Hand-over after the visit to a specialist maker of firefighting equipment that sells through dealers.

They want a portable, radio-controlled fire monitor on a ground base with two hose inlets. Crews must be able to set it down close to a fire, walk away and aim it from cover. They expect to build 200 a year.

**Water**
- 3,500 L/min at 7 bar at the nozzle; up to 14 bar in the waterway.
- At 1,000 L/min it must still hold 4.5 bar, with nobody changing tips.
- Either hose may be charged alone.
- Inlets: 2 1/2 in NH thread (NFPA 1963) with Storz 65 couplings. Outlet: 2 1/2 in NH, because customers own other tips.

**Aiming**
- At least 80 degrees to each side, and side to side within 20 s.
- Elevation from 35 to at least 75 degrees, never lower on the ground.
- Straight stream to fog by radio.
- It holds its aim without power, and can be aimed by hand with a flat battery.

**Handling**
- Two people carry it: 42 kg at most.
- It stows in a locker 900 long, 500 wide and 600 mm high.
- The carry handle takes a 650 N snatch.
- The upper part lifts off without tools, for a truck mount that comes later.
- Running unattended at full flow, it must neither tip nor slide, on gravel or asphalt.

**Power and weather**
- Two hours of side-to-side sweeping on its own battery, and a socket for outside supply.
- Monitor to IP67; the hand transmitter need only be rainproof. Expect mud, grit and road salt.

**Money**
Dealers take their margin, so the works cost should stay under 3,500 euros, with tooling under 60,000 euros in all.

The maker has a general machine shop, sheet-metal and welding bays, a paint line and a test tank. Regular suppliers cover foundry work of every kind, forgings, extrusions, plastics, rubber, gears, springs, electronics and surface treatment.

The designer's answer:

**What the brief means in loads**

At 7 bar the water leaves at 37 m/s, so the jet pushes back with 58.3 kg/s × 37.4 m/s = 2.2 kN. That is six times the monitor's weight, and it decides the layout. The second case is 14 bar in the waterway, which also tries to blow every swivel apart.

**1. Put the outlet low and ahead of the upright axis**

The usual layout has the nozzle's pivot on top of the upright axis. With a pivot 330 mm up, the reaction at 35 degrees meets the ground 330 / tan 35° = 471 mm behind the axis. As the monitor sweeps, that point swings round to both sides, so the side and rear feet would all have to stand further out than that, on longer and heavier legs.

Instead the water arches over to one side, runs forward and down, and returns to an elevation axis 130 mm above the floor and 150 mm ahead. The reaction now meets the ground between 36 mm behind the axis (at 35 degrees) and 139 mm ahead (at 85). The lines between neighbouring spikes pass at least 249 mm from the axis, so this holds over the whole sweep. The jet's line also crosses both axes, so the drives need not fight it.

**2. Five feet, three of them folding**

Two rear legs are cast into the base. One front and two side legs fold side by side beneath it; the side pivots are set 27 degrees askew for that. Disc springs and a friction washer in each pivot hold a leg open or folded while the monitor is carried.

Five rigid feet would rock, so each hardened spike is sprung and gives 4 mm. At 35 degrees the sideways push is 1.80 kN against 1.26 + 0.37 = 1.63 kN downward. Friction would have to exceed 1.1, which spikes on asphalt can't promise. A chain on the front leg therefore goes to a fixed point; its 350 kg hook carries 3.4 kN.

**3. Cast aluminium for the waterway**

Bronze is three times as dense, and the 42 kg limit leaves only 4 kg in hand. Welded tube would need many fitted joints and make vanes hard to fit. Dies for these large hollow shapes would use up the tooling money. Sand castings in A356 suit 200 a year, and printed core packages suit the base and the curved body, whose path lies in no plane.

- The bore is 76 mm. The curved body's 6 mm wall sees 1.4 × 76 / 12 = 9 MPa of hoop stress.
- The base's flat Y chamber is weaker in shape, so its wall grows from 7 to 11 mm and its end wall has coves.
- The bends are tight, so each has a 4.5 mm turning vane.
- A clapper swings between the two inlets and shuts the one without pressure.

**4. One swivel and drive, used twice**

Using the same housing, gears and motor on both axes halves the drives' patterns and jigs, which serves the cost aim.

- **Bearing:** two rows of 46 stainless balls on a 96 mm circle. At 14 bar the 86 mm seal gives 8.1 kN of thrust, or 88 N a ball. At full flow the thrust is half that, but the jet's tilt of up to 375 N m adds 4 × 375 / (92 × 0.096) = 170 N to the worst ball. The grooves are cut straight in the light alloy, since the joint turns slowly.
- **Holding:** a single-start worm with a lead angle of 4.8 degrees needs no brake. A planetary drive alone would need one.
- **Torque:** 2.2 N m × 0.97 × 54 × 0.42 = 48 N m rated, and 72 at the current limit.
- **Need at elevation:** 6.9 kg × 9.81 × 0.2 m = 14 N m of weight, with about 8 from the balls and 12 from the seal, say 34 N m.
- **Need at rotation:** no weight on level ground, but the jet's tilting moment loads the balls; about 30 N m.
- **Speed:** 100 rpm / 54 = 11 degrees/s.
- **Structure:** at 72 N m the wheel's key carries 72 / 0.044 = 1.6 kN.

The motor lies beside the worm, joined by equal spur gears. In line, it would sit where the hand drive belongs, since the worm's other end carries the angle sensor. Now the motor shaft comes out through the gear cover. It takes a crank for rotation and a star knob for elevation, where a crank would strike the curved body.

**5. A nozzle that sets its own pressure**

Fixed tips would need someone beside the monitor. A sprung baffle opens with flow instead. Its spring is fitted at 77 N/mm × 16 mm = 1.23 kN. The water pushes on the 64 mm throat less the 16 mm stem, so it opens near 1,230 / 3,016 mm² = 4.1 bar. It has 10 mm of travel.

The pattern sleeve slides 30 mm, pushed by a bought 500 N screw actuator that locks itself. The seal's drag is about 130 N. The push acts 85 mm off the axis on a guide at least 66 mm long: 2 × 0.15 × 85 / 66 = 0.39, well below the 1 at which it would jam.

A swivel nut lets the nozzle be tightened with its actuator underneath.

**6. Lift-off joint**

The upper unit drops over an 88 mm stub, and two 10 mm detent pins hold it. Pressure lifts with 8.5 kN, which gives 8,500 / (4 × 78.5) = 27 MPa in the pins. At full flow the lift is half that, but the jet's tilt on the seat brings them to about 30 MPa. The tongues are loose in their slots, so the seat and pins take the jet's moment and no tongue is prised sideways.

**7. Power, cables and water-tightness**

A 25.2 V, 5 Ah pack sits under a bought IP67 box. The board limits each motor's current, and a stop switch cuts the whole supply. With 90 degrees each way there is no need for a slip ring: only the nozzle's coiled lead crosses the elevation joint, and the outside-supply lead hangs with slack.

O-rings seal the water, and lightly squeezed ones keep dust out. A relief valve at each wheel chamber's lowest place lets out spent grease and any water that gets past.

**Making**

- Base, legs, collar, elbow, housings, curved body, handle: A356 sand castings with draft and machining stock, then milled or turned.
- Most nozzle parts, inlet swivels, motor cans, caps: turned 6061.
- Gear plates and covers, crank, actuator mount: milled 6061.
- Worms and stem: turned stainless. Worm bushes: turned bronze.
- Worm wheels: hobbed bronze. Spur gears: hobbed steel.
- Spikes and stop rod: turned, then hardened.
- Bracket, cell door, latch plate, clapper: cut from sheet or plate; the bracket is also bent.
- Transmitter shells and holster: moulded ASA.
- Bought: gearmotors, actuator, sensors, battery, box, plugs, balls, seals, detent pins, Storz adapters, chain.

**Assembly and service**

1. Put the clapper in through an inlet and fit its pin, then the inlet swivels and their balls.
2. Fit spikes and legs.
3. Build each drive on its spigot: housing, balls, wheel, worm, gear plate with motor, gears, cover.
4. Screw both drives to the curved body, then add the stop rod and crank.
5. Build the nozzle on its body and draw it on to the elbow.
6. Add bracket, box, board and battery.
7. Pin the upper unit to the base, hang the chain and test under water.

A gear cover comes off with four screws once its crank or knob is off, the battery with one latch and its plug.

**Check against the brief**

| Target | Verdict |
|---|---|
| 3,500 L/min at 7 bar | To be tested. The 62 mm bore inside the outlet thread runs at 19 m/s and costs pressure |
| 4.5 bar at 1,000 L/min | To be tested; estimate 5.3 |
| 14 bar | To be tested; the Y chamber's end wall reaches an estimated 76 MPa |
| One hose alone | To be tested: the clapper must seal the open inlet |
| Hose threads and couplings | Met: 2 1/2 in NH with 7.5 threads to the inch, 78.4 mm inside the inlets and 77.94 mm on the outlet; a Storz 65 adapter on each inlet |
| 80 degrees each way | Met: 90 |
| Side to side in 20 s | 16 s worked out for 180 degrees; to be tested at 14 bar |
| 35 to 75 degrees | Top met: 85. Bottom missed: the stop's notch in the wheel's hub ends at 35, but the jet can nod the upper unit by its play on the stub, 0.2 / 14 rad or 0.8 degrees, down to 34.2. The notch must end higher by that and by the tolerances of notch, key and pin |
| Stream to fog by radio | To be tested, together with aiming from cover |
| Holds aim without power | To be tested under shaking |
| Aimed by hand | To be tested: the hand also turns the gearmotor backwards, and the star knob is only 50 mm across. It needs 34 / (0.97 × 54 × 0.42) = 1.5 N m before the gearmotor's drag, which must be measured; if the sum is too much for a hand, the knob must grow |
| 42 kg | To be weighed: 38.1 kg by estimate, plus 2 × 0.95 for side chains like the front one, makes 40 kg |
| Locker 900 × 500 × 600 | Met: about 805 × 440 × 505, legs folded, nozzle low and straight ahead |
| Handle 650 N | To be tested: 650 × 48 / 370 = 84 MPa of bending where its arm meets the foot, plus twist |
| Lifts off without tools | Met: two detent pins pull out by hand |
| No tipping | Met by geometry: the reaction lands at most 139 mm from the axis, the spike lines pass at 249 |
| No sliding | Missed on spikes alone at low aim. The chain holds a jet aimed ahead; with the jet to one side, the monitor may still swing round it. Each side leg must therefore get a chain as well, with a hook that can shorten it, drawn taut to a fixed point on its own side, and be tried at full flow; the added weight comes out of the 4 kg in hand |
| Two hours' sweeping | 5 Ah / 2 A = 2.5 h; to be tested in the cold |
| Outside supply | Met: a lead with an in-line plug |
| IP67; rainproof transmitter | To be tested |
| Mud, grit and road salt | Not shown: dust rings guard both drives, but not the balls at the inlets and nozzle nut. Those need rings too, or a grit and salt trial that clears them |
| Close to a fire | Not shown: the radiant heat that the plastic box and battery can stand has to be worked out, and a shield added if it's too little |
| 3,500 euros; tooling 60,000 | Not costed. Served by sand casting, the shared drive, and the bought actuator and box; suppliers' prices must be gathered and added up before release |

If the side spikes carried nothing at 85 degrees, the front foot would take about 1.7 kN, and a level leg 19 mm deep about 135 MPa, which is close to the casting's yield. The leg folds close under the base, so it gains its depth on the upper side, which slopes up from foot to root. Where it works hardest, 120 mm from the pivot, it is a third deeper and sees 135 / 1.33² = 76 MPa. It still needs a proof load.

The elevation housing's relief valve sweeps 4.4 mm above this leg. Play on the stub takes 0.2 / 14 × 106 = 1.5 mm of that and the loaded leg's bend about 0.6, so the gap must be measured on the first castings.

Still open:
- The ball grooves will bed in and gain some play. How much must be measured over a long run at full flow.
- The upper unit rocks slightly on its stub before the pins bear. The elevation stop must allow for it.
- A stone lying on the front leg can catch under the elevation housing. The housing needs a deflector, which isn't in the model yet.
- The 35 degree stop is fixed, so the truck mount will need another. The maker has yet to say how low it should aim there.

The model below still has one chain. How a side chain is fixed to its leg, and where it goes when the three legs fold side by side, has yet to be worked out. I won't release the monitor until the side chains are drawn and proved, the elevation stop's notch is corrected, and the front leg has passed its proof load.

design.py (build123d, millimetres) builds the pieces and their assembly, and ends with product, the parts list, where each made piece names the folder of its shop programs. Its other words: bodies: what moves as one, the first standing still; joins: how the copies of a body hold; joints: a tree, each at 0 in the pose drawn; stops: copies that meet at the end of a range; couples: gears, screws, belts and cables; springs: their two ends; cables: drawn only; order: each copy with the way it comes from, and how far; show: about six seconds of the product at work; beside: lies by the product; yearly: how many are made in a year; spec: the ratings, loads, sizes and flows of such a product; drives: what moves each axis; tools: tool points with their payload. Part 1 of 4:

FILE: design.py
"""Portable radio-controlled fire monitor on a twin-inlet ground base."""

import functools
from math import acos, asin, atan, copysign, cos, degrees, hypot, pi, radians, sin, tan
from typing import NamedTuple

from build123d import *


# ---------------------------------------------------------------- axes and pose
BASE_YAW = -16
SWEEP = 90  # each way from the front leg
ROTATION_Z = 236  # middle of the rotation wheel
TILT_X, TILT_Z = -150, 130  # elevation axis
TILT_Y = 104  # middle of the elevation wheel
ELEVATION, LOWEST, HIGHEST = 45, 35, 85  # on the ground base; the stop that lets it go lower on a truck mount is left fixed
DRIVE_LEAN = 28  # elevation worm and motor, from level
STROKE = 30  # pattern sleeve

# ---------------------------------------------------------------- waterway and seals
BORE, PIPE_D, BEND_R, VANE = 76, 88, 48, 4.5
DRAFT, STOCK = 1.5, 2.5  # of castings
HOSE_D, HOSE_PITCH, HOSE_BORE = 77.94, 25.4 / 7.5, 62  # 2 1/2 in national hose thread (NFPA 1963)
HOSE_NUT_D = 78.4  # its inside thread, which must keep 78.32 after anodising
RECESS_D, GASKET_BORE, GASKET_D, GASKET_T, GASKET_ROOM = 82.6, 65, 81, 4.8, 4  # its gasket and recess
CORD, GLAND_W, GLAND_DEPTH = 2.5, 3.4, 2  # O-rings and their grooves
LIGHT_DEPTH = 2.25  # the greased dust rings hold no pressure, and are squeezed by a tenth only
BALL_D, RACE_R = 6.35, 3.25  # the balls run slowly, in close grooves cut straight in the light alloy, and bed in
RACE_SHIFT = 0.05  # each groove's centre lies beyond the ball's, so that thrust bears on the flanks at 48 degrees
PLAY, WIDE_PLAY, LAND_PLAY = 0.1, 0.2, 0.4  # off the shaft: small fits; large or anodised ones; lands that balls keep apart
COARSE = {3: 0.5, 4: 0.7, 5: 0.8, 6: 1, 8: 1.25, 10: 1.5, 12: 1.75}
CLEARANCE = {3: 3.4, 4: 4.5, 5: 5.5, 6: 6.6, 8: 9}

X, Y, Z = Vector(1, 0, 0), Vector(0, 1, 0), Vector(0, 0, 1)
UP = (Align.CENTER, Align.CENTER, Align.MIN)


def polar(r, angle, z=0.0):
    return Vector(r * cos(radians(angle)), r * sin(radians(angle)), z)


class Drilled(NamedTuple):
    """A hole from its mouth inward; a tapped one has a pitch, and depth is then its thread's."""

    at: Vector
    along: Vector
    d: float
    depth: float
    pitch: float = 0
    through: bool = False
    reamed: bool = False

    @property
    def drill_depth(self):
        return self.depth + (0 if self.through else 2 * self.pitch)


def tapped(at, along, d, depth, through=False):
    return Drilled(Vector(at), along, d, depth, COARSE[d], through)


def plain(at, along, d, depth, reamed=False):
    return Drilled(Vector(at), along, d, depth, through=True, reamed=reamed)


# ---------------------------------------------------------------- swivel, the same on both axes
# Its frame: z with the axis toward the curved body, 0 in the middle of the wheel, x toward the worm.
RACE_D, SEAT_D, TIP_D = 96, 88, 86
SHOULDER_Z, MOUTH_Z, FLANGE_Z, TIP_Z = -50, -48, 22, 33.5
DUST_Z, ROWS_Z, SEAL_Z, BALLS = -43, (-32, -17), 27, 46
FEED_ANGLE, GREASE_ANGLE = -90, 150
WEEP_ANGLE, WEEP_Z = 180 + DRIVE_LEAN, -5.5  # the lowest place of the wheel chamber on both axes
SOCKET_R, HOUSING_R, CHAMBER_D, CHAMBER_Z = 57, 63, 115, -9
EAR_R, EAR_D, EAR_Z, EAR_ANGLES = 69, 16, -2, (60, 120, 235, 290)
COLLAR_D = 104
WORM_MODULE, WHEEL_TEETH, WHEEL_W, HUB_D, HUB_Z = 2, 54, 14, 102, 18.5  # the body's pilot traps the hub
WORM_PITCH_D, WORM_L, WORM_BACKLASH = 24, 36, 0.08
WORM_LEAD = pi * WORM_MODULE
WORM_X = (WORM_MODULE * WHEEL_TEETH + WORM_PITCH_D) / 2
LEAD_ANGLE = degrees(atan(WORM_MODULE / WORM_PITCH_D))
KEY_W, KEY_H, KEY_L, KEY_DEPTH, KEY_Z = 6, 4, 18, 2.5, 5  # DIN 6885-3 low key
STOP_D, STOP_R, NOTCH_Z = 8, 49.5, 9  # elevation stop
NOTCH_HALF = (HIGHEST - LOWEST) / 2 + degrees(asin(STOP_D / 2 / STOP_R))
NOTCH_SPARE = 0.5  # on the high side only: by hand, too, the nozzle must not go below its lowest aim
BARREL_D, BARREL_FROM, BARREL_TO = 40, -54, 68
BUSH_D, JOURNAL_D, BUSH_L, BUSH_Y, THRUST_T = 30, 12, 16, (-44, 55), 1
INNER_BUSH_D, BUSH_FLANGE_D = 26, 34  # the barrel is stepped; the outer bush's flange sets the end float and centres the gear plate
PAD_W, PAD_H, PAD_T = 50, 41, 10  # the barrel's flange
PLATE_SCREWS = [(WORM_X + a * 19, b * 13) for a in (-1, 1) for b in (-1, 1)]
ROD_X, ROD_Z, ROD_FOOT_Z, ROD_D, ROD_SEAT = 76, -47, 143, 12, 15  # rotation stop rod
SENSOR_THREAD, SENSOR_D, SENSOR_L = 20, 30, 26

LAND_R, SEAT_R, NOSE_R, SEAT_END = (RACE_D - LAND_PLAY) / 2, SEAT_D / 2 + 0.045, (TIP_D - LAND_PLAY) / 2, 16
SPIGOT = [
    (LAND_R, SHOULDER_Z), (LAND_R, -WHEEL_W / 2 - 1.5), (LAND_R - 0.6, -WHEEL_W / 2), (SEAT_R, -WHEEL_W / 2), (SEAT_R, SEAT_END), (NOSE_R, SEAT_END + 3),
    (NOSE_R, TIP_Z - 1.5), (NOSE_R - 0.6, TIP_Z),
]
SPIGOT_GROOVES = [(RACE_D, DUST_Z, LIGHT_DEPTH), (TIP_D, SEAL_Z, GLAND_DEPTH)]
HOUSING_INSIDE = [
    (RACE_D / 2 + 0.8, MOUTH_Z), (RACE_D / 2, MOUTH_Z + 2), (RACE_D / 2, CHAMBER_Z), (CHAMBER_D / 2, CHAMBER_Z), (CHAMBER_D / 2, FLANGE_Z - 0.6),
    (CHAMBER_D / 2 + 0.6, FLANGE_Z),
]
HOUSING_EARS = [h for a in EAR_ANGLES for h in (Drilled(polar(EAR_R, a, EAR_Z - 2), Z, 11, 2), plain(polar(EAR_R, a, EAR_Z), Z, CLEARANCE[6], FLANGE_Z - EAR_Z))]
ROD_SOCKET, ROD_HOLE = Drilled(Vector(ROD_X, 0, ROD_Z), Z, ROD_D, ROD_SEAT), tapped((ROD_X, 0, ROD_Z + ROD_SEAT), Z, 8, 13)
HOUSING_PAD = [tapped((x, BARREL_TO, z), -Y, 5, PAD_T + 2, through=x > WORM_X) for x, z in PLATE_SCREWS]
HOUSING_SENSOR = Drilled(Vector(WORM_X, BARREL_FROM, 0), Y, SENSOR_THREAD, BUSH_Y[0] - BARREL_FROM, 1.5, True)
HOUSING_JIG = [
    *(tapped(polar(HOUSING_R + 1, FEED_ANGLE, z), polar(-1, FEED_ANGLE), 8, 17, through=True) for z in ROWS_Z),
    tapped(polar(HOUSING_R + 3, GREASE_ANGLE), polar(-1, GREASE_ANGLE), 6, 9, through=True),
    tapped(polar(HOUSING_R + 3, WEEP_ANGLE, WEEP_Z), polar(-1, WEEP_ANGLE), 6, 9, through=True),
]
FEED_SEAT = Drilled(polar(HOUSING_R, FEED_ANGLE, ROWS_Z[1]), polar(-1, FEED_ANGLE), 10, HOUSING_R - SOCKET_R)  # spot face where a feed hole meets the shoulder
BARREL_STEP = BUSH_Y[0] + BUSH_L + 2 * THRUST_T  # the inner seat centres the thrust washer too

# ---------------------------------------------------------------- gear case and motor
SPUR_MODULE, SPUR_TEETH, SPUR_W, SPUR_L, SPUR_HUB_D, SPUR_Y = 1.5, 42, 12, 22, 26, 86
SPUR_CENTRES = SPUR_MODULE * SPUR_TEETH
SHAFT_D, FLAT_AT, STUB_Y = 10, 4, 141
CASE_R, PLATE_T, COVER_H, COVER_ROOM_R, COVER_ROOM_H, LUG_R = 39, 10, 42, 34.6, 31, 6
COVER_SCREWS = [tuple(p)[:2] for side in (-1, 1) for p in (polar(CASE_R + 1, side * 150), polar(CASE_R + 1, side * 50) + X * SPUR_CENTRES)]
MOTOR_D, MOTOR_L, MOTOR_PILOT, MOTOR_BOLTS = 42, 112, 25, 35  # 42 mm planetary gearmotor
CAN_D, CAN_BORE, CAN_L, CAN_FOOT, CAN_BOLTS = 62, 48, 137, 18, 60
CAP_T, CAP_BOLTS, CAN_GLAND_Z, CAN_GLAND_ANGLE = 6, 55, -121, 120
CAP_PILOT, CAP_SEAL_Z = 8, -4
CAP_LEAD_L, CAP_LEAD_SLOPE = 2, 20  # the cone on which a cap's or a spigot's O-ring enters its bore (ISO 3601-2), its edges polished round
CAP_MOUTH, TIP_MOUTH = (bore + 2 * CAP_LEAD_L * tan(radians(CAP_LEAD_SLOPE)) for bore in (CAN_BORE, TIP_D))
LIP_SEAL_D, LIP_SEAL_W = 19, 5  # on the worm and on the override stub
STUB_BUSH_D, STUB_BUSH_L = 14, COVER_H - COVER_ROOM_H - LIP_SEAL_W  # carries the hand's side load
GLAND_SEAT_D, GLAND_SEAT_DEPTH = 19, 1.5  # spot face for the gland's sealing ring
STAR_D, STAR_HUB_D, STAR_HUB_L, STAR_L, STAR_Y = 50, 24, 16, 26, 122  # elevation override
CRANK_R, CRANK_T, CRANK_Y, CRANK_ANGLE, KNOB_D, KNOB_Y = 68, 12, 128, 38, 22, 180

WORM_TIP_R, WORM_ROOT_R = WORM_PITCH_D / 2 + WORM_MODULE, WORM_PITCH_D / 2 - 1.25 * WORM_MODULE
JOURNAL_R, COLLAR_R, STUB_R = JOURNAL_D / 2 - 0.05, WORM_ROOT_R - 0.2, SHAFT_D / 2 - 0.01
WORM_FROM, WORM_TO = BUSH_Y[0] + 2, SPUR_Y + SPUR_L
THRUST_Y = (BUSH_Y[0] + BUSH_L + THRUST_T + 0.15, BUSH_Y[1] - THRUST_T - 0.15)
WORM_OUTSIDE = [
    (JOURNAL_R - 0.5, WORM_FROM), (JOURNAL_R, WORM_FROM + 0.5), (JOURNAL_R, THRUST_Y[0]), (COLLAR_R, THRUST_Y[0]), (COLLAR_R, -WORM_L / 2), (WORM_TIP_R, -WORM_L / 2 + 2),
    (WORM_TIP_R, WORM_L / 2 - 2), (COLLAR_R, WORM_L / 2), (COLLAR_R, THRUST_Y[1]), (JOURNAL_R, THRUST_Y[1]), (JOURNAL_R, SPUR_Y - 0.5),
    (JOURNAL_R - 0.3, SPUR_Y), (STUB_R, SPUR_Y), (STUB_R, WORM_TO - 0.5), (STUB_R - 0.5, WORM_TO),
]
WORM_FLAT = (SPUR_Y + SPUR_W, WORM_TO - 1)
MAGNET_HOLE = Drilled(Vector(0, 0, WORM_FROM), Z, 6.1, 3)
BUSH_GRIP, BUSH_FLANGE_AT = 0.035, BARREL_TO - BUSH_Y[1]
BUSH_OUTSIDE = [(INNER_BUSH_D / 2 - 0.5, 0), (INNER_BUSH_D / 2 + BUSH_GRIP, 1), (INNER_BUSH_D / 2 + BUSH_GRIP, BUSH_L - 1), (INNER_BUSH_D / 2 - 0.5, BUSH_L)]
FLANGED_BUSH_OUTSIDE = [
    (BUSH_D / 2 - 0.5, 0), (BUSH_D / 2 + BUSH_GRIP, 1), (BUSH_D / 2 + BUSH_GRIP, BUSH_FLANGE_AT), (BUSH_FLANGE_D / 2, BUSH_FLANGE_AT), (BUSH_FLANGE_D / 2, BUSH_L - 0.5),
    (BUSH_FLANGE_D / 2 - 0.5, BUSH_L),
]
BUSH_INSIDE = [(JOURNAL_D / 2 + 0.4, 0), (JOURNAL_D / 2, 0.4), (JOURNAL_D / 2, BUSH_L - 0.4), (JOURNAL_D / 2 + 0.4, BUSH_L)]
WHEEL_R = WORM_MODULE * (WHEEL_TEETH + 2) / 2
WHEEL_OUTSIDE = [(WHEEL_R, -WHEEL_W / 2), (WHEEL_R, WHEEL_W / 2), (HUB_D / 2, WHEEL_W / 2), (HUB_D / 2, HUB_Z - 0.5), (HUB_D / 2 - 0.5, HUB_Z)]
WHEEL_INSIDE = [(SEAT_D / 2 + 0.8, -WHEEL_W / 2), (SEAT_D / 2, -WHEEL_W / 2 + 0.8), (SEAT_D / 2, HUB_Z - 0.5), (SEAT_D / 2 + 0.5, HUB_Z)]
KEYWAY_TO = SEAT_R - KEY_DEPTH + KEY_H + 0.2
SPUR_R = SPUR_MODULE * (SPUR_TEETH + 2) / 2
SPUR_OUTSIDE = [(SPUR_R, 0), (SPUR_R, SPUR_W), (SPUR_HUB_D / 2, SPUR_W), (SPUR_HUB_D / 2, SPUR_L - 0.5), (SPUR_HUB_D / 2 - 0.5, SPUR_L)]
SPUR_INSIDE = [(SHAFT_D / 2 + 0.4, 0), (SHAFT_D / 2, 0.4), (SHAFT_D / 2, SPUR_L - 0.4), (SHAFT_D / 2 + 0.4, SPUR_L)]
SPUR_SCREW = tapped((SPUR_HUB_D / 2, 0, (SPUR_W + SPUR_L) / 2), -X, 5, 9, through=True)
MOTOR_SCREWS = [Vector(SPUR_CENTRES, 0) + polar(MOTOR_BOLTS / 2, 45 + 90 * k) for k in range(4)]
CAN_SCREWS = [polar(CAN_BOLTS / 2, 90 * k) for k in range(4)]
PLATE_HOLES = [
    *(plain((x - WORM_X, z, PLATE_T), -Z, CLEARANCE[5], PLATE_T) for x, z in PLATE_SCREWS),
    *(plain(p + (SPUR_CENTRES, 0, PLATE_T), -Z, CLEARANCE[5], PLATE_T) for p in CAN_SCREWS),
    *(plain(p + Z * PLATE_T, -Z, CLEARANCE[4], PLATE_T) for p in MOTOR_SCREWS),
    *(tapped((x, y, PLATE_T), -Z, 5, PLATE_T, through=True) for x, y in COVER_SCREWS),
    plain((0, 0, PLATE_T), -Z, JOURNAL_D + 2, PLATE_T),
]
PLATE_SEATS = [(0, BUSH_FLANGE_D + PLAY, BUSH_L - BUSH_FLANGE_AT + PLAY), (SPUR_CENTRES, MOTOR_PILOT + PLAY, PLATE_T)]  # x, diameter, depth from the back
COVER_HOLES = [*(plain((x, y, 0), Z, CLEARANCE[5], COVER_H) for x, y in COVER_SCREWS), plain((SPUR_CENTRES, 0, COVER_ROOM_H), Z, STUB_BUSH_D, COVER_H - COVER_ROOM_H, reamed=True)]
CAN_OUTSIDE = [
    (CAN_D / 2 - 0.5, -CAN_L), (CAN_D / 2, 0.5 - CAN_L), (CAN_D / 2, -CAN_FOOT - 2), (CAN_D / 2 + 2, -CAN_FOOT), (CASE_R - 3, -CAN_FOOT),
    (CASE_R - 2, 1 - CAN_FOOT), (CASE_R - 2, 0),
]
CAN_INSIDE = [(CAP_MOUTH / 2, -CAN_L), (CAN_BORE / 2, CAP_LEAD_L - CAN_L), (CAN_BORE / 2, -0.5), (CAN_BORE / 2 + 0.5, 0)]
CAP_SCREWS = [polar(CAP_BOLTS / 2, a) for a in (30, 210)]
CAN_HOLES = [
    *(tapped(p, -Z, 5, 12) for p in CAN_SCREWS),
    *(tapped(p - Z * CAN_L, Z, 3, 7) for p in CAP_SCREWS),
    Drilled(polar(CAN_D / 2 - GLAND_SEAT_DEPTH, CAN_GLAND_ANGLE, CAN_GLAND_Z), polar(-1, CAN_GLAND_ANGLE), 12, 7, 1.5, True),
]
GLAND_SEAT = Drilled(polar(CAN_D / 2, CAN_GLAND_ANGLE, CAN_GLAND_Z), polar(-1, CAN_GLAND_ANGLE), GLAND_SEAT_D, GLAND_SEAT_DEPTH)
CAP_OUTSIDE = [
    (CAN_BORE / 2 - 0.6, -CAP_PILOT), (CAN_BORE / 2 - PLAY / 2, 0.6 - CAP_PILOT), (CAN_BORE / 2 - PLAY / 2, 0), (CAN_D / 2 + 0.5, 0), (CAN_D / 2 + 0.5, CAP_T - 1.5),
    (CAN_D / 2 - 1, CAP_T),
]
CAP_HOLES = [plain(p + Z * CAP_T, -Z, CLEARANCE[3], CAP_T) for p in CAP_SCREWS]
CRANK_ENDS = (12, 8)
CRANK_HOLES = [
    plain((0, 0, CRANK_T), -Z, SHAFT_D, CRANK_T, reamed=True), tapped((-CRANK_R, 0, CRANK_T), -Z, 6, CRANK_T, through=True),
    tapped((CRANK_ENDS[0], 0, CRANK_T / 2), -X, 5, 8, through=True),
]
STAR_SCREW = tapped((STAR_HUB_D / 2, 0, STAR_HUB_L - 5), -X, 5, 8, through=True)
ROD_L = ROTATION_Z + ROD_Z - ROD_FOOT_Z
ROD_R, ROD_FOOT_R, ROD_TIP = (ROD_D - PLAY) / 2, 10, ROD_SEAT + 12  # the foot meets a stop screw at each end of the sweep
ROD_OUTSIDE = [
    (ROD_FOOT_R - 0.5, -ROD_L), (ROD_FOOT_R, 0.5 - ROD_L), (ROD_FOOT_R, 8 - ROD_L), (ROD_R, 12 - ROD_L), (ROD_R, ROD_SEAT), (4, ROD_SEAT), (4, ROD_TIP - 0.8),
    (3.2, ROD_TIP),
]
ROD_RELIEF = (6.2, ROD_SEAT, ROD_SEAT + 2.5)
ROD_TOMMY = plain((ROD_FOOT_R, 0, 4 - ROD_L), -X, 4, 2 * ROD_FOOT_R)

# ---------------------------------------------------------------- base: +x toward the inlets
NECK_Z, ELBOW_R, OUTLET_Z, OUTLET_D, STUB_D, STUB_TOP = 54, 46, 128, 100, 88, 148
INLET_X, INLET_Z, SPLAY = 49, 88, 20  # the inlet axes meet at INLET_X; places on them count from there
CHAMBER_END, BODY_END, BOSS_END, BOSS_D, INLET_D = 214, 226, 252, 104, 78
SEAT_AT, INLET_SEAL_AT, INLET_ROW_AT, INLET_BALLS = 204, 222, 241, 40
INLET_RACE_D, INLET_STEP = 82, 233  # the race is wider than the seal, which passes it untouched and enters its bore on a cone
SWIVEL_D, SWIVEL_END, HOSE_SEAT = 92, 290, 263
STORZ_D, STORZ_L = 110, 24  # Storz 65
Y_WALLS, Y_WALL_RISE = (7, 11), (70, 150)  # the wall thickens from the round neck to the flat chamber
Y_END_HALF, Y_CORNER = 46.5, 14  # coves between the end wall and floor and roof
# x, half width, bottom, top, fullness; the round shoulders leave room for the curved body at the end of its sweep
Y_ROWS = [
    (44, 45.5, 10.5, 98, 2), (80, 53, 13, 96, 2.2), (110, 66, 18, 100, 2.4), (135, 80, 23, 118, 2.5), (160, 92, 27, 136, 2.5), (185, 104, 29, 143, 2.5),
    (230, 124, 30, 145, 2.5), (300, 150, 33, 141, 3),
]
LABEL_AT, LABEL_SIZE, LABEL_Z = 218, (62, 92), 146
VENT_AT = Vector(88, 0, 103)
REAR_FROM, REAR_ANGLE, REAR_R = 22, 37.5, 302
REAR_ROWS = [(40, 24, 32, 74), (100, 62, 22, 74), (REAR_R, 30, 23, 47)]  # distance, width, bottom, top
RING_R, RING_D, RING_Z = 91, 19, 80
PIVOT_Z, PIVOT_D, LUG_W, LUG_END, LUG_TOP, STOP_FACE = 19, 10.2, 22, 9.5, 66, 11
LEG_FROM, SIDE_ANGLE, SIDE_PIVOT, FRONT_PIVOT = 50, 114, 115, 112
LEG_ROOTS = [Pos(LEG_FROM, 0) * Rot(0, 0, a) * Pos(r, 0) for a, r in ((180, FRONT_PIVOT), (-SIDE_ANGLE, SIDE_PIVOT), (SIDE_ANGLE, SIDE_PIVOT))]
SIDE_SKEW, LEG_HANDS = -27, (1, 1, -1)  # the side legs' pivots stand askew, so that the three legs fold side by side
LEG_HINGES = [root * Rot(0, 0, skew) for root, skew in zip(LEG_ROOTS, (0, SIDE_SKEW, -SIDE_SKEW))]
LOCK_Y, LOCK_Z, LOCK_D, TONGUE_CAST_W = 68, 115, 10, 21
TONGUE_W = 16.3  # free in its slot, so that seat and lock pins take the jet's moment and no tongue is prised sideways
SLOT_W, SLOT_FROM, SLOT_Z, EARS_W, EARS_TOP, EARS_OUT = 17.5, 46.5, 100, 42, 141, 83
EARS_CAST_W, EARS_HALF = EARS_W + 3, (EARS_W - WIDE_PLAY) / 2  # the ears' outer faces are milled, so that the pins' balls always latch behind them
EAR_CUTTER, EAR_CUTTER_R, EAR_CUT, EAR_CUT_Z = 10, 4, (60, 90), 104  # a bull-nosed cutter, so that the cut runs out without a ledge
EAR_CHAMFER, SLOT_CHAMFER = 2.5, 1.5  # cast on the ears' rims and milled at the slots' mouths: the hand at a lock pin meets no square edge
SLOT_NOTCH = 5  # a cast vee, into which the slot's floor runs out without a knife edge
SLOT_LEAD, TONGUE_LEAD, STUB_LEAD, LEAD_SLOPE = 2, 3, 1.5, 30  # lead-ins that guide the upper unit on to its seat
STOP_SCREW_X, STOP_SCREW_Y = -15, 74
CLAPPER_D, CLAPPER_T, CLAPPER_HUB, FACE_T, CLAPPER_PIN = 70, 12, 40, 2, 8
CLAPPER_X = INLET_X + (SEAT_AT - CLAPPER_T / 2 - FACE_T) / cos(radians(SPLAY))
CLAPPER_ARM = (CLAPPER_X - INLET_X) * sin(radians(SPLAY))
PLUG_Z, PIN_TOP = 28, 122
INLETS = [Plane((INLET_X, 0, INLET_Z), x_dir=-Z, z_dir=polar(1, side * SPLAY)).location for side in (-1, 1)]
REAR_LEGS = [Pos(REAR_FROM, 0) * Rot(0, 0, side * REAR_ANGLE) for side in (-1, 1)]

# ---------------------------------------------------------------- legs and spikes: +x from the pivot outward
FOOT_D, FOOT_FACE, FOOT_Z, FOOT_TOP, FOOT_FLOOR = 31, 25, 10, 48, 26
SPIKE_D, SPIKE_COLLAR, SPIKE_TOP, SPIKE_GIVE = 8, 13, 56, 4
SPIKE_CAP_D, SPIKE_CAP_TOP, SPIKE_THREAD = 20, 68, 18
SPIKE_SPRING = dict(wire=2, outer=12.8, active_coils=7, free_length=36, fitted_length=30)
LEG_PARTING, LEG_TOP, LEG_UNDER, HEEL_T, FORK_W, HEEL_FROM = 44, 50, 32, 12, 25, 52
FRONT_L, FRONT_W, FRONT_ROOT, FRONT_HEEL = 247, 27, 46, 66
FRONT_SLOPE = [(10, 62.7), (250, 48.8)]  # its upper side: deep at the root, and low where the elevation housing and the chain's shackle pass
SIDE_L, SIDE_W, SIDE_HEEL, SIDE_HOLE, SIDE_HOLE_D = 219, 57, 73, (168, -15), 24
SIDE_FORK, LEG_ROUND = 50, 2
# Each pivot is a friction hinge: through a sleeve, the bolt's disc springs press lug, friction washer and one cheek together.
# 1500 N gives about 4 N m, against up to 0.9 N m of a leg's weight
PIVOT_SLEEVE_D, PIVOT_SLEEVE_L, FRICTION_T, PIVOT_WASHER_T, NUT_SEAT_DEPTH = 14, 15, 3, 2, 2
DISC_SPRING_BORE, DISC_SPRING_D, DISC_SPRING_T, DISC_SPRING_FREE, DISC_SPRING_FITTED = 10.2, 20, 1.1, 1.55, 1.2  # DIN 2093 A 20, two in series
FRICTION_FACE, FRICTION_TOP, FRICTION_CUTTER, FRICTION_CUT = LUG_W / 2 + FRICTION_T, PIVOT_Z + 11, 12, (-20, 12)
EYE_AT, EYE_D = Vector(216, 0, 67), 16
SPIKE_OUTSIDE = [
    (0.5, 0), (SPIKE_D / 2 - PLAY, 7), (SPIKE_D / 2 - PLAY, FOOT_FLOOR), (SPIKE_COLLAR / 2, FOOT_FLOOR), (SPIKE_COLLAR / 2, FOOT_FLOOR + 4),
    (SPIKE_D / 2 - PLAY, FOOT_FLOOR + 4), (SPIKE_D / 2 - PLAY, SPIKE_TOP - 0.5), (SPIKE_D / 2 - 0.6, SPIKE_TOP),
]
SPIKE_CAP_OUTSIDE = [
    (SPIKE_THREAD / 2 - 1, FOOT_TOP - 11), (SPIKE_THREAD / 2, FOOT_TOP - 10), (SPIKE_THREAD / 2, FOOT_TOP), (SPIKE_CAP_D / 2, FOOT_TOP),
    (SPIKE_CAP_D / 2, SPIKE_CAP_TOP - 1), (SPIKE_CAP_D / 2 - 1, SPIKE_CAP_TOP),
]
SPIKE_CAP_RELIEF = (SPIKE_THREAD - 2.2, FOOT_TOP - 3, FOOT_TOP)
SPIKE_CAP_BORE = Drilled(Vector(0, 0, FOOT_TOP - 11), Z, 13.5, SPIKE_TOP + SPIKE_GIVE - FOOT_TOP + 11)
SPIKE_CAP_TOMMY = plain((0, -SPIKE_CAP_D / 2, SPIKE_CAP_TOP - 4), Y, 3, SPIKE_CAP_D)
REAR_FEET = [(leg * Pos(REAR_R, 0)).position for leg in REAR_LEGS]


def foot_holes(at):
    """Guide, spring room and cap thread of a spike."""
    top = Vector(at) + Z * FOOT_TOP
    return [
        Drilled(top, -Z, SPIKE_THREAD - 1.5, FOOT_TOP - FOOT_FLOOR), Drilled(top, -Z, SPIKE_THREAD, 14, 1.5),
        plain(Vector(at) + Z * FOOT_FLOOR, -Z, SPIKE_D, FOOT_FLOOR - FOOT_Z, reamed=True),
    ]


def pivot_hole(width, root=Location()):
    return plain((root * Pos(0, width / 2 + 1, PIVOT_Z)).position, -Plane(root).y_dir, PIVOT_D, width + 2, reamed=True)


def fork_holes(fork, hinge=Location(), hand=1):
    """The sleeve's guide and the bolt's hole, in a leg's two cheeks."""
    across, cheek = Plane(hinge).y_dir * hand, (fork - FORK_W) / 2 + 2
    middle = (hinge * Pos(0, 0, PIVOT_Z)).position
    return [
        plain(middle + across * (fork / 2 + 1), -across, PIVOT_SLEEVE_D, cheek, reamed=True),
        plain(middle - across * (fork / 2 - NUT_SEAT_DEPTH), across, PIVOT_D, cheek - NUT_SEAT_DEPTH - 1, reamed=True),
    ]


BASE_TOP_HOLES = [*(h for at in REAR_FEET for h in foot_holes(at)), *(tapped((STOP_SCREW_X, side * STOP_SCREW_Y, EARS_TOP), -Z, 6, 10) for side in (-1, 1))]
CLAMP_HOLES = [plain(hole.at, -Z, hole.d - hole.pitch, 50) for hole in BASE_TOP_HOLES[-2:]]  # the stop screws' holes run through, and drain
PORT_D, PORT_PITCH = 13.16, 25.4 / 19  # G 1/4
BASE_JIG = [
    Drilled(VENT_AT, -Z, PORT_D, 19, PORT_PITCH, True),
    *(pivot_hole(LUG_W, hinge) for hinge in LEG_HINGES),
    *(plain((-EARS_W / 2, side * LOCK_Y, LOCK_Z), X, LOCK_D + PLAY, EARS_W, reamed=True) for side in (-1, 1)),
    *(tapped((inlet * Pos(BOSS_D / 2 + 1, 0, INLET_ROW_AT)).position, Z, 8, 15, through=True) for inlet in INLETS),
]
CLAPPER_HOLES = [
    tapped((CLAPPER_X, 0, PLUG_Z), Z, 12, 22, through=True),
    Drilled(Vector(CLAPPER_X, 0, INLET_Z + CLAPPER_HUB / 2), Z, CLAPPER_PIN + PLAY, PIN_TOP + 2 - INLET_Z - CLAPPER_HUB / 2),
]
CLAPPER_EYE = plain((0, CLAPPER_HUB / 2, CLAPPER_T / 2), -Y, CLAPPER_PIN + 2 * PLAY, CLAPPER_HUB, reamed=True)
PLUG_SEAT = PLUG_Z - 2.5  # under its nylon washer
CLAPPER_PIN_HEX, CLAPPER_PIN_HEAD, CLAPPER_PIN_RELIEF = 19, 7, (9.4, PLUG_SEAT, PLUG_SEAT + 3.5)
CLAPPER_PIN_OUTSIDE = [
    (6, PLUG_SEAT), (6, 47), (4.9, 48), (4.9, INLET_Z - CLAPPER_HUB / 2), (CLAPPER_PIN / 2, INLET_Z - CLAPPER_HUB / 2), (CLAPPER_PIN / 2, PIN_TOP - 1),
    (CLAPPER_PIN / 2 - 1, PIN_TOP),
]
INLET_R, INLET_LAND_R = (INLET_D - LAND_PLAY) / 2, (INLET_RACE_D - LAND_PLAY) / 2
INLET_BORE = [
    (INLET_D / 2, CHAMBER_END - 12), (INLET_D / 2, INLET_STEP - (INLET_RACE_D - INLET_D) / 2 / tan(radians(LEAD_SLOPE))), (INLET_RACE_D / 2, INLET_STEP),
    (INLET_RACE_D / 2, BOSS_END - 1), (INLET_RACE_D / 2 + 1, BOSS_END),
]
SWIVEL_OUTSIDE = [
    (INLET_R - 0.8, SEAT_AT), (INLET_R, SEAT_AT + 2), (INLET_R, INLET_STEP - 1), (INLET_LAND_R, INLET_STEP + 2), (INLET_LAND_R, BOSS_END + 0.5),
    (SWIVEL_D / 2 - 1, BOSS_END + 0.5), (SWIVEL_D / 2, BOSS_END + 1.5), (SWIVEL_D / 2, SWIVEL_END - 1), (SWIVEL_D / 2 - 1, SWIVEL_END),
]
SWIVEL_INSIDE = [(HOSE_BORE / 2, SEAT_AT), (HOSE_BORE / 2, HOSE_SEAT), (HOSE_NUT_D / 2, HOSE_SEAT), (HOSE_NUT_D / 2, SWIVEL_END - 0.5), (HOSE_NUT_D / 2 + 0.5, SWIVEL_END)]
RECESS_W = 7
SWIVEL_SPANNER = [Drilled(polar(SWIVEL_D / 2, 45 + 90 * k, BOSS_END + 26), polar(-1, 45 + 90 * k), 9, 2.5) for k in range(4)]

# ---------------------------------------------------------------- inlet collar, outlet elbow, curved body
COLLAR_FOOT, COLLAR_SEAT, COLLAR_SEAL = OUTLET_Z + 1 - ROTATION_Z, STUB_TOP - ROTATION_Z, OUTLET_Z + 11 - ROTATION_Z
COLLAR_INSIDE = [(STUB_D / 2 + 1, COLLAR_FOOT), (STUB_D / 2, COLLAR_FOOT + 2.5), (STUB_D / 2, COLLAR_SEAT), (BORE / 2, COLLAR_SEAT)]
TONGUE = [(48, 161), (65, EARS_TOP), (76, 139, 6), (82, 126, 10), (82, 103, 11), (50, 103), (50, 131), (48, 131)]
TONGUE_FOOT, TONGUE_BORE = 103 - ROTATION_Z, COLLAR_D + 2
COLLAR_HOLES = [plain((TONGUE_W / 2, side * LOCK_Y, LOCK_Z - ROTATION_Z), -X, LOCK_D + 1, TONGUE_W) for side in (-1, 1)]
ELBOW_D, LIP_D, LIP_AT, OUTLET_END = 94, 100, 60, 84
OUTLET_THREAD = [(HOSE_D / 2, LIP_AT), (HOSE_D / 2, OUTLET_END - 2.5), (HOSE_D / 2 - 2.5, OUTLET_END)]
LIP_EDGE = [(LIP_D / 2 - 1, LIP_AT - 1), (LIP_D / 2 - 2, LIP_AT)]  # chamfered
OUTLET_RELIEF = (HOSE_D - 5, LIP_AT, LIP_AT + 6)
ARCH_Z, RETURN, FLANGE_T, PILOT_T, NECK_D, NECK_Z_END, TIP_ROOM = 326, Vector(-16, 192, 305), 12, 3, 100, 39, 35
BODY_PATH = [Vector(0, 0, ROTATION_Z + FLANGE_Z), Vector(0, 0, ARCH_Z), RETURN, Vector(TILT_X, RETURN.Y, TILT_Z), Vector(TILT_X, TILT_Y + FLANGE_Z, TILT_Z)]
BODY_FLANGE = (HOUSING_R - 0.5, EAR_D - 1)
WELL_TOP, WELL_D, WELL_FLOOR = 390, 61, 374  # gauge well; its cover is the motor cap
GAUGE_PORT = Drilled(Vector(0, 0, WELL_FLOOR), -Z, PORT_D, 46, PORT_PITCH, True)
POSTS_Z, POST_D, BRACKET_Y = (298, 362), 22, -73
HANDLE_Y, HANDLE_LEAN, HANDLE_SEAT, HANDLE_R, GRIP_D, GRIP_L, HANDLE_FOOT = 40, 43, 50, 96, 26, 122, (56, 22, 9)
GRIP_SHIFT, HANDLE_BOLTS = 14, 40
ARM_W, ARM_Y = 20, (-43, -24)  # the arm holds the grip by its end, and leaves 98 of it to the hand
ROTATION = Pos(0, 0, ROTATION_Z)
TILT = Plane((TILT_X, TILT_Y, TILT_Z), x_dir=(-sin(radians(DRIVE_LEAN)), 0, cos(radians(DRIVE_LEAN))), z_dir=Y).location
SWIVELS = (ROTATION, TILT)
HANDLE = Pos(BODY_PATH[1] + (RETURN - BODY_PATH[1]) * HANDLE_Y / RETURN.Y) * Rot(0, -HANDLE_LEAN, 0) * Pos(0, 0, HANDLE_SEAT)
WELL = Pos(0, 0, WELL_TOP) * Rot(0, 0, 70)


def moved(place, hole):
    return hole._replace(at=(place * Pos(hole.at)).position, along=(place * Pos(hole.along)).position - place.position)


FLANGE_HOLES = [tapped(polar(EAR_R, a, FLANGE_Z), Z, 6, FLANGE_T, through=True) for a in EAR_ANGLES]
STOP_ANGLE = (LOWEST + HIGHEST) / 2 - (90 - DRIVE_LEAN) + 180
STOP_HOLE = Drilled(polar(STOP_R, STOP_ANGLE, FLANGE_Z - PILOT_T), Z, STOP_D, 12, reamed=True)
BODY_JIG = [
    GAUGE_PORT,
    *(moved(WELL, tapped(p, -Z, 3, 7)) for p in CAP_SCREWS),
    *(tapped((0, BRACKET_Y, z), Y, 8, 16) for z in POSTS_Z),
    *(moved(HANDLE, tapped((side * HANDLE_BOLTS / 2, 0, 0), -Z, 6, 11)) for side in (-1, 1)),
]
HANDLE_HOLES = [plain((side * HANDLE_BOLTS / 2, 0, HANDLE_FOOT[2]), -Z, CLEARANCE[6], HANDLE_FOOT[2]) for side in (-1, 1)]
HANDLE_SEATS = [Drilled(hole.at + Z, -Z, 12, 2) for hole in HANDLE_HOLES]

# ---------------------------------------------------------------- nozzle: z along the jet from the elevation axis, x upward
NOZZLE_D, BODY_FROM, BODY_TO, THROAT_D, PASSAGE_D = 102, 104, 254, 64, 74
JOINT_D, JOINT_LAND, JOINT_SEAL_AT, SPIDER_AT, SPIDER_D, SPIDER_L = 88, 90, 107.5, 123, 84, 18  # M88 x 2
NOZZLE_SEAT = OUTLET_END + GASKET_ROOM
# A swivel nut on a row of balls draws the inlet on to the gasket, however the nozzle is turned
COUPLING_D, COUPLING_FROM, COUPLING_TO = 94, LIP_AT + 1, 101
TAIL_D, TAIL_ROW_AT, TAIL_BALLS, TAIL_FEED_ANGLE = 78, 94.5, 38, 90
COUPLING_OUTSIDE = [(COUPLING_D / 2 - 1, COUPLING_FROM), (COUPLING_D / 2, COUPLING_FROM + 1), (COUPLING_D / 2, COUPLING_TO - 1), (COUPLING_D / 2 - 1, COUPLING_TO)]
COUPLING_THREAD = [(HOSE_NUT_D / 2 + 0.5, COUPLING_FROM), (HOSE_NUT_D / 2, COUPLING_FROM + 0.5), (HOSE_NUT_D / 2, NOZZLE_SEAT)]
COUPLING_LAND = [(TAIL_D / 2, NOZZLE_SEAT), (TAIL_D / 2, COUPLING_TO - 0.5), (TAIL_D / 2 + 0.5, COUPLING_TO)]
COUPLING_SPANNER = [Drilled(polar(COUPLING_D / 2, 30 + 60 * k, 73), polar(-1, 30 + 60 * k), 9, 2.5) for k in range(6)]
COUPLING_FEED = tapped(polar(COUPLING_D / 2, TAIL_FEED_ANGLE, TAIL_ROW_AT), polar(-1, TAIL_FEED_ANGLE), 8, 9, through=True)
TAIL_R, JOINT_R, JOINT_FROM = (TAIL_D - LAND_PLAY) / 2, (JOINT_LAND - WIDE_PLAY) / 2, BODY_FROM + 7
INLET_OUTSIDE = [
    (TAIL_R - 0.5, NOZZLE_SEAT), (TAIL_R, NOZZLE_SEAT + 0.5), (TAIL_R, COUPLING_TO + 0.5), (JOINT_R - 0.5, COUPLING_TO + 0.5), (JOINT_R, COUPLING_TO + 1),
    (JOINT_R, JOINT_FROM - 0.5), (JOINT_D / 2, JOINT_FROM), (JOINT_D / 2, SPIDER_AT - 1.5), (JOINT_D / 2 - 1.5, SPIDER_AT),
]
INLET_INSIDE = [(HOSE_BORE / 2, NOZZLE_SEAT), (HOSE_BORE / 2, COUPLING_TO), (PASSAGE_D / 2, SPIDER_AT)]
JOINT_RELIEFS = ((JOINT_D - 3, JOINT_FROM, JOINT_FROM + 3), (JOINT_D + 1, SPIDER_AT - 1, SPIDER_AT + 3))
NOZZLE_R = (NOZZLE_D - WIDE_PLAY) / 2
NOZZLE_OUTSIDE = [(NOZZLE_R - 1.5, BODY_FROM), (NOZZLE_R, BODY_FROM + 1.5), (NOZZLE_R, BODY_TO - 2), (NOZZLE_R - 0.8, BODY_TO)]
THROAT_AT, SEAT_ANGLE, BAFFLE_D = 242, 20, 78  # on so flat a seat the water's push hardly falls as the baffle opens


def on_seat(r):
    return r, THROAT_AT + (r - THROAT_D / 2) * tan(radians(SEAT_ANGLE))


SEAT_CONE = [on_seat(THROAT_D / 2), on_seat(BAFFLE_D / 2 + 1), (NOZZLE_D / 2 - 2, BODY_TO)]  # the seat, then the dish that turns the water forward
NOZZLE_INSIDE = [
    (JOINT_LAND / 2 + 0.5, BODY_FROM), (JOINT_LAND / 2, BODY_FROM + 1.2), (JOINT_LAND / 2, JOINT_FROM + 1), (JOINT_D / 2, JOINT_FROM + 2), (JOINT_D / 2, SPIDER_AT + 3),
    (SPIDER_D / 2, SPIDER_AT + 3), (SPIDER_D / 2, SPIDER_AT + SPIDER_L), (PASSAGE_D / 2, SPIDER_AT + SPIDER_L), (PASSAGE_D / 2, 205), (THROAT_D / 2, 232),
    *SEAT_CONE,
]
SLEEVE_SEAL_AT, GUIDE_AT, GUIDE_W, GUIDE_DEPTH, GUIDE_SLOT, GUIDE_ANGLE = 236, 197, 6.4, 2, (112, 201), -105
NOTCH = (122, 14, 3, -40)  # spanner notch: place, width, depth, angle
SLEEVE_FROM, SLEEVE_TO, SLEEVE_D, HEAD_D = 183, 303, 122, 144
SLEEVE_OUTSIDE = [
    (SLEEVE_D / 2 - 2, SLEEVE_FROM), (SLEEVE_D / 2, SLEEVE_FROM + 2), (SLEEVE_D / 2, 216), (HEAD_D / 2, 227), (HEAD_D / 2, SLEEVE_TO - 1.5),
    (HEAD_D / 2 - 1.5, SLEEVE_TO),
]
SLEEVE_INSIDE = [(NOZZLE_D / 2 + 1, SLEEVE_FROM), (NOZZLE_D / 2, SLEEVE_FROM + 2.5), (NOZZLE_D / 2, 282), (NOZZLE_D / 2 + 2, 286), (HEAD_D / 2 - 4.5, SLEEVE_TO)]
BAFFLE_FROM, BAFFLE_FLOOR, BAFFLE_TO, BAFFLE_LIFT = 222, 245, 315, 10
SPRING_ROOM_D, SPRING_SEAT = 61, 6
STEM_D, STEM_SEAL_AT, DISC_AT, DISC_D, DISC_T, NUT_AF, NUT_L = 16, 240, 306, 68, 11, 27, 17
BAFFLE_OUTSIDE = [
    (STEM_D / 2 + 2, BAFFLE_FROM), (STEM_D / 2 + 8, BAFFLE_FROM + 10), on_seat(THROAT_D / 2 - 4), on_seat(BAFFLE_D / 2), (BAFFLE_D / 2, BAFFLE_TO - 2),
    (BAFFLE_D / 2 - 2, BAFFLE_TO),
]
BAFFLE_INSIDE = [
    (STEM_D / 2 + 0.6, BAFFLE_FROM), (STEM_D / 2, BAFFLE_FROM + 1.5), (STEM_D / 2, BAFFLE_FLOOR), (SPRING_ROOM_D / 2, BAFFLE_FLOOR), (SPRING_ROOM_D / 2, DISC_AT - BAFFLE_LIFT),
    (DISC_D / 2 + 0.3, DISC_AT - BAFFLE_LIFT), (DISC_D / 2 + 0.3, BAFFLE_TO - 0.5), (DISC_D / 2 + 0.8, BAFFLE_TO),
]
# 77 N/mm and 1240 N as fitted: with the jet's momentum counted, 5.3 bar at 1000 l/min, 6.2 at 2000, 7 at 3500 and 9 mm of lift
BAFFLE_SPRING = dict(wire=8, outer=59, active_coils=3.5, free_length=83, fitted_length=DISC_AT + SPRING_SEAT - BAFFLE_FLOOR)
STEM_BAR, STEM_R, STEM_TO, STEM_SEAL = 17, (STEM_D - PLAY) / 2, DISC_AT + DISC_T + NUT_L - 2, (12.8, 2)
STEM_OUTSIDE = [
    (5, SPIDER_AT + 1), (6, SPIDER_AT + 2), (6, SPIDER_AT + SPIDER_L), (STEM_BAR / 2, SPIDER_AT + SPIDER_L), (STEM_BAR / 2, BAFFLE_FROM - 4),
    (STEM_R, BAFFLE_FROM - 3), (STEM_R, DISC_AT + SPRING_SEAT - 1), (STEM_R - 0.4, DISC_AT + SPRING_SEAT), (6, DISC_AT + SPRING_SEAT), (6, STEM_TO - 1), (5, STEM_TO),
]
STEM_TOMMY = plain((STEM_D / 2, 0, 275), -X, 5, STEM_D)
DISC_OUTSIDE = [(DISC_D / 2 - 0.5, 0), (DISC_D / 2, 0.5), (DISC_D / 2, DISC_T - 1), (DISC_D / 2 - 1, DISC_T)]
DISC_BORE = 12.2
DISC_INSIDE = [(SPRING_ROOM_D / 2, 0), (SPRING_ROOM_D / 2, SPRING_SEAT), (DISC_BORE / 2, SPRING_SEAT), (DISC_BORE / 2, DISC_T)]
NUT_SCREW = tapped((0, -NUT_AF / 2, NUT_L / 2), Y, 5, NUT_AF / 2 - 4, through=True)
SPIDER_OUTSIDE = [(SPIDER_D / 2 - 0.6, 0), ((SPIDER_D - WIDE_PLAY) / 2, 0.6), ((SPIDER_D - WIDE_PLAY) / 2, SPIDER_L - 0.6), (SPIDER_D / 2 - 0.6, SPIDER_L)]
SPIDER_HUB, SPIDER_VANE, SPIDER_CORNER = 22, 4, 4.5
ACTUATOR_X, GEARHEAD_AT, GEARHEAD_X, GEARHEAD_D, ROD_EYE_AT, EYE_SEAT = -85, 132, -94, 68, 244, -71
MOUNT_FLAT, MOUNT_FROM, MOUNT_TO, MOUNT_W, MOUNT_T, MOUNT_PIN, MOUNT_EAR = -49, 84, 152, 30, 9, Vector(-67, 5, 92), 16
MOUNT_SCREWS = [Vector(MOUNT_FLAT, side * 8, 146) for side in (-1, 1)]
NOZZLE_HOLES = [tapped(p, X, 5, 8) for p in MOUNT_SCREWS]
MOUNT_HOLES = [*(plain(p - X * MOUNT_T, X, CLEARANCE[5], MOUNT_T) for p in MOUNT_SCREWS), *(Drilled(p - X * MOUNT_T, X, 10, 5.5) for p in MOUNT_SCREWS)]
MOUNT_EYE = tapped(MOUNT_PIN, Y, 6, MOUNT_W / 2 - MOUNT_PIN.Y, through=True)
SLEEVE_HOLES = [
    tapped(polar(SLEEVE_D / 2, GUIDE_ANGLE, GUIDE_AT), polar(-1, GUIDE_ANGLE), 6, 12, through=True),
    Drilled(Vector(-HEAD_D / 2, 0, ROD_EYE_AT), X, 18, HEAD_D / 2 + EYE_SEAT), tapped((EYE_SEAT, 0, ROD_EYE_AT), X, 6, 14),
]
NOZZLE = Pos(TILT_X, 0, TILT_Z) * Rot(0, ELEVATION - 90, 0)

# ---------------------------------------------------------------- control box, battery, transmitter
BOX_L, BOX_H, BOX_DEEP, LID_DEEP, BOX_WALL, BOX_R, BOX_X, BOX_Z = 220, 120, 60, 19, 3, 8, 41, 343
BRACKET_T, HOLDER_X, HOLDER_W, HOLDER_Z, HOLDER_ROOM, HOLDER_TOP = 4, -8, 110, 194, 52, 254
BOX_FEET = 5  # the box stands clear of the bracket's own screws, and is held from behind, outside its seal
BOX = Pos(BOX_X, BRACKET_Y - BRACKET_T - BOX_FEET, BOX_Z) * Rot(90, 0, 0)  # x right, y up, z out of the lid
LID_SCREWS = [(a * (BOX_L / 2 - 7), b * (BOX_H / 2 - 7)) for a in (-1, 1) for b in (-1, 1)]
BRACKET_BOLTS = [(-BOX_X, z - BOX_Z) for z in POSTS_Z]
BOX_GLANDS = [(-90, -36), (-90, -13), (86, -38), (86, -16), (-18, 46)]
BOARD_L, BOARD_W, BOARD_X, BOARD_Z, BOARD_T = 130, 76, -5, 17, 1.6
BOARD_PLUGS = dict(J1=(-46, -26), J2=(-42, -8), J3=(-58, 18), J4=(44, -8), J5=(56, 18), J6=(0, -8), J7=(22, -26))
BOARD_SCREWS = [(a * (BOARD_L / 2 - 4.5), b * (BOARD_W / 2 - 4.5)) for a in (-1, 0, 1) for b in (-1, 1)]
SOCKET_AT, SOCKET_THREAD, SWITCH_AT = Vector(-BOX_L / 2, -2, 33), 25, Vector(60, -BOX_H / 2, 40)
TWIN_ENTRY = 4.5  # the box's plug has an entry for each of its two cables
BATTERY_SIZE, BATTERY_SOCKETS = (HOLDER_W, HOLDER_ROOM - 1, 75), [(0, 19, SOCKET_THREAD), (8, 52, 16)]
BATTERY = Pos(HOLDER_X, BRACKET_Y - BRACKET_T - HOLDER_ROOM / 2, HOLDER_Z + BRACKET_T)
FRONT_Y = BRACKET_Y - 2 * BRACKET_T - HOLDER_ROOM
LATCH_X, LATCH_Z, LATCH_PLATE, LATCH_PLATE_X, LATCH_SCREWS = 16, 231, (72, 40, 1.5), 0, (-29, -10)
REMOTE_L, REMOTE_W, REMOTE_SPLIT, REMOTE_H, REMOTE_WALL, REMOTE_R = 196, 94, 15, 36, 3, 12
KEYPAD = (150, 62, 1)
KEYS = [(-58, 20), (-52, 0), (-33, 14), (-33, -14), (-14, 0), (16, 18), (16, -18), (40, 0)]
REMOTE_FEET, REMOTE_FLOOR = (40, 24), 5
REMOTE_RIBS = [*((-REMOTE_L / 2 + 1.5, y) for y in (-18, -6, 6, 18)), *((x, side * (REMOTE_W / 2 - 1.5)) for x in (6, 18, 30, 42) for side in (-1, 1))]
REMOTE_SCREWS = [(a * 85, b * 35) for a in (-1, 1) for b in (-1, 1)]
REMOTE_PILOT, REMOTE_SEAT = 2, 10  # the front's bosses centre it in the back's; the screws' seats
REMOTE_RIM, CASE_CORD, CASE_GROOVE = 3.5, 1.5, (1.5, 1.1)  # the side wall, and the seal in it
DOOR_X, DOOR, HATCH, DOOR_GASKET_T, DOOR_GAP = -16, (80, 54, 2), (56, 42), 1, 0.8  # cell door
DOOR_SCREWS = [(side * 34.5, 0) for side in (-1, 1)]
REMOTE_COUNTERBORES = [Drilled(Vector(x, y, 0), Z, 7.6, REMOTE_SEAT) for x, y in REMOTE_SCREWS]
DOOR_INSERTS = [Drilled(Vector(DOOR_X + x, y, REMOTE_FLOOR), Z, 4, 5) for x, y in DOOR_SCREWS]
REMOTE_BOARD, REMOTE_BOARD_Z, KEYPAD_PLUG_X, KEYPAD_TAIL_X = (140, 66), 19, 58, 70
CELL_PEGS, CELL_TAG_X = 12, DOOR_X - 23.7  # the cell holder hangs under the board, over the door
REMOTE_BOARD_SCREWS = [(a * (REMOTE_BOARD[0] / 2 - 4.5), b * (REMOTE_BOARD[1] / 2 - 4.5)) for a in (-1, 1) for b in (-1, 1)]
HOLSTER, HOLSTER_LIP = (54, REMOTE_W + 12, 92, 3), 13  # thickness, width, depth and wall: the transmitter slides in behind its two lips

SHUT_OFF = 3  # the lips' edges lean as the mould's halves do where they shut on each other
HOLSTER_DRAINS = [Drilled(Vector(x, y, HOLSTER[3]), -Z, d, HOLSTER[3]) for x, y, d in ((17, 22, 4.5), (6, 4, 12))]
HOLSTER_SCREWS = [plain((-HOLSTER[0] / 2, 0, z), X, CLEARANCE[5], 2 * HOLSTER[3]) for z in (25, 70)]  # fix it to a wall
REMOTE = Pos(-310, -380) * Rot(0, 0, 70)


# ================================================================ features
def outline(points, plane=Plane.XY):
    """A closed sketch through (u, v), or (u, v, corner radius)."""
    with BuildSketch(plane) as sketch:
        Polygon(*[p[:2] for p in points], align=None)
        for u, v, r in (p for p in points if len(p) > 2):
            fillet(sketch.vertices().sort_by_distance((u, v, 0))[0], r)
    return sketch.sketch


def turned(outside, inside=None, plane=Plane.XZ, mode=Mode.ADD):
    """Revolves (radius, height) outlines that both run the same way along the axis."""
    inside = inside or [(0, outside[0][1]), (0, outside[-1][1])]
    revolve(outline([*outside, *inside[::-1]], plane), Axis(plane.origin, plane.y_dir), mode=mode)


def rod(at, along, length, d, end_d=None, mode=Mode.ADD):
    with Locations(Plane(at, z_dir=along)):
        if end_d:
            Cone(d / 2, end_d / 2, length, align=UP, mode=mode)
        else:
            Cylinder(d / 2, length, align=UP, mode=mode)


def block(x, y, z, mode=Mode.ADD):
    """A box between pairs of coordinates."""
    with Locations((sum(x) / 2, sum(y) / 2, sum(z) / 2)):
        Box(*(abs(b - a) for a, b in (x, y, z)), mode=mode)


def drill(*holes):
    for h in holes:
        rod(h.at - h.along, h.along, h.depth + 1, h.d, mode=Mode.SUBTRACT)
        if h.drill_depth > h.depth:
            rod(h.at, h.along, h.drill_depth, h.d - h.pitch, mode=Mode.SUBTRACT)


def groove(d, low, high, to_d, plane=Plane.XZ):
    """A square groove with its floor at d, open toward to_d."""
    turned([(d / 2, low), (d / 2, high)], [(to_d / 2, low), (to_d / 2, high)], plane, Mode.SUBTRACT)


def gland(d, z, inside=False, depth=GLAND_DEPTH):
    """The groove of an O-ring that seals on diameter d."""
    way = 1 if inside else -1
    groove(d + 2 * way * depth, z - GLAND_W / 2, z + GLAND_W / 2, d - 2 * way)


def race(d, z, inside=False, frame=Location()):
    """The groove for a row of balls on diameter d."""
    with Locations(frame * Pos(0, 0, z)):
        Torus(d / 2 + (-RACE_SHIFT if inside else RACE_SHIFT), RACE_R, mode=Mode.SUBTRACT)


def drafted(sketch, up, down, mode=Mode.ADD):
    """Extrudes both ways from the parting, with draft."""
    for amount in (up, -down):
        if amount:
            extrude(sketch, amount, taper=DRAFT, mode=mode)


def along_x(place):
    """The plane in which an outline is turned about that frame's z."""
    return Plane(place * Plane.XZ.location)


def pipe(path, d, bend_r):
    with BuildPart() as part:
        with BuildLine() as line:
            FilletPolyline(*path, radius=bend_r)
        with BuildSketch(Plane(path[0], z_dir=path[1] - path[0])):
            Circle(d / 2)
        sweep(path=line.line)
    return part.part


def waterway(path, bend_r):
    """The passage along a path, with a turning vane standing in each bend."""
    with BuildPart() as part:
        add(pipe(path, BORE, bend_r))
        for a, b, c in zip(path, path[1:], path[2:]):
            before, after = (b - a).normalized(), (c - b).normalized()
            angle = before.get_angle(after)
            start, inward = b - before * bend_r * tan(radians(angle / 2)), (after - before * before.dot(after)).normalized()
            middle = Plane(start + inward * bend_r, x_dir=-inward, z_dir=before.cross(after))
            with BuildSketch(along_x(middle.location * Rot(0, 0, 8))), Locations((bend_r, 0)):
                Rectangle(VANE, BORE + 4)
            revolve(axis=Axis(middle.origin, middle.z_dir), revolution_arc=angle - 16, mode=Mode.SUBTRACT)
    return part.part


def gear_outline(module, teeth, backlash, plane=Plane.XY):
    """Involute teeth of 20 degrees, with a tooth on +x."""
    pitch_r = module * teeth / 2
    base_r, root_r, tip_r = pitch_r * cos(radians(20)), pitch_r - 1.25 * module, pitch_r + module

    def half(r):
        pressure = acos(base_r / max(r, base_r))
        return degrees((pi * module / 2 - backlash) / 2 / pitch_r + tan(radians(20)) - radians(20) - tan(pressure) + pressure)

    radii = (root_r, pitch_r, tip_r)
    edges = []
    for a in (360 * k / teeth for k in range(teeth)):
        rising, falling = ([polar(r, a + side * half(r)) for r in radii] for side in (-1, 1))
        edges += [
            Edge.make_three_point_arc(*rising), Edge.make_line(rising[2], falling[2]), Edge.make_three_point_arc(*falling[::-1]),
            Edge.make_line(falling[0], polar(root_r, a + 360 / teeth - half(root_r))),
        ]
    return plane * Face(Wire(edges))


def key_seat():
    with BuildSketch(Plane.YZ.offset(SEAT_R - KEY_DEPTH)) as sketch, Locations((0, KEY_Z)):
        SlotOverall(KEY_L, KEY_W, rotation=90)
    return sketch.sketch


def spigot_features():
    """Lands, seal grooves, ball races and key seat of a swivel's spigot."""
    turned([(COLLAR_D / 2 + 2, SHOULDER_Z), (COLLAR_D / 2 + 2, TIP_Z)], SPIGOT, mode=Mode.SUBTRACT)
    for d, z, depth in SPIGOT_GROOVES:
        gland(d, z, depth=depth)
    for z in ROWS_Z:
        race(RACE_D, z)
    extrude(key_seat(), KEY_H, mode=Mode.SUBTRACT)


# ================================================================ base
def y_wall(x):
    t = min(max((x - Y_WALL_RISE[0]) / (Y_WALL_RISE[1] - Y_WALL_RISE[0]), 0), 1)
    return Y_WALLS[0] + (Y_WALLS[1] - Y_WALLS[0]) * t * t * (3 - 2 * t)
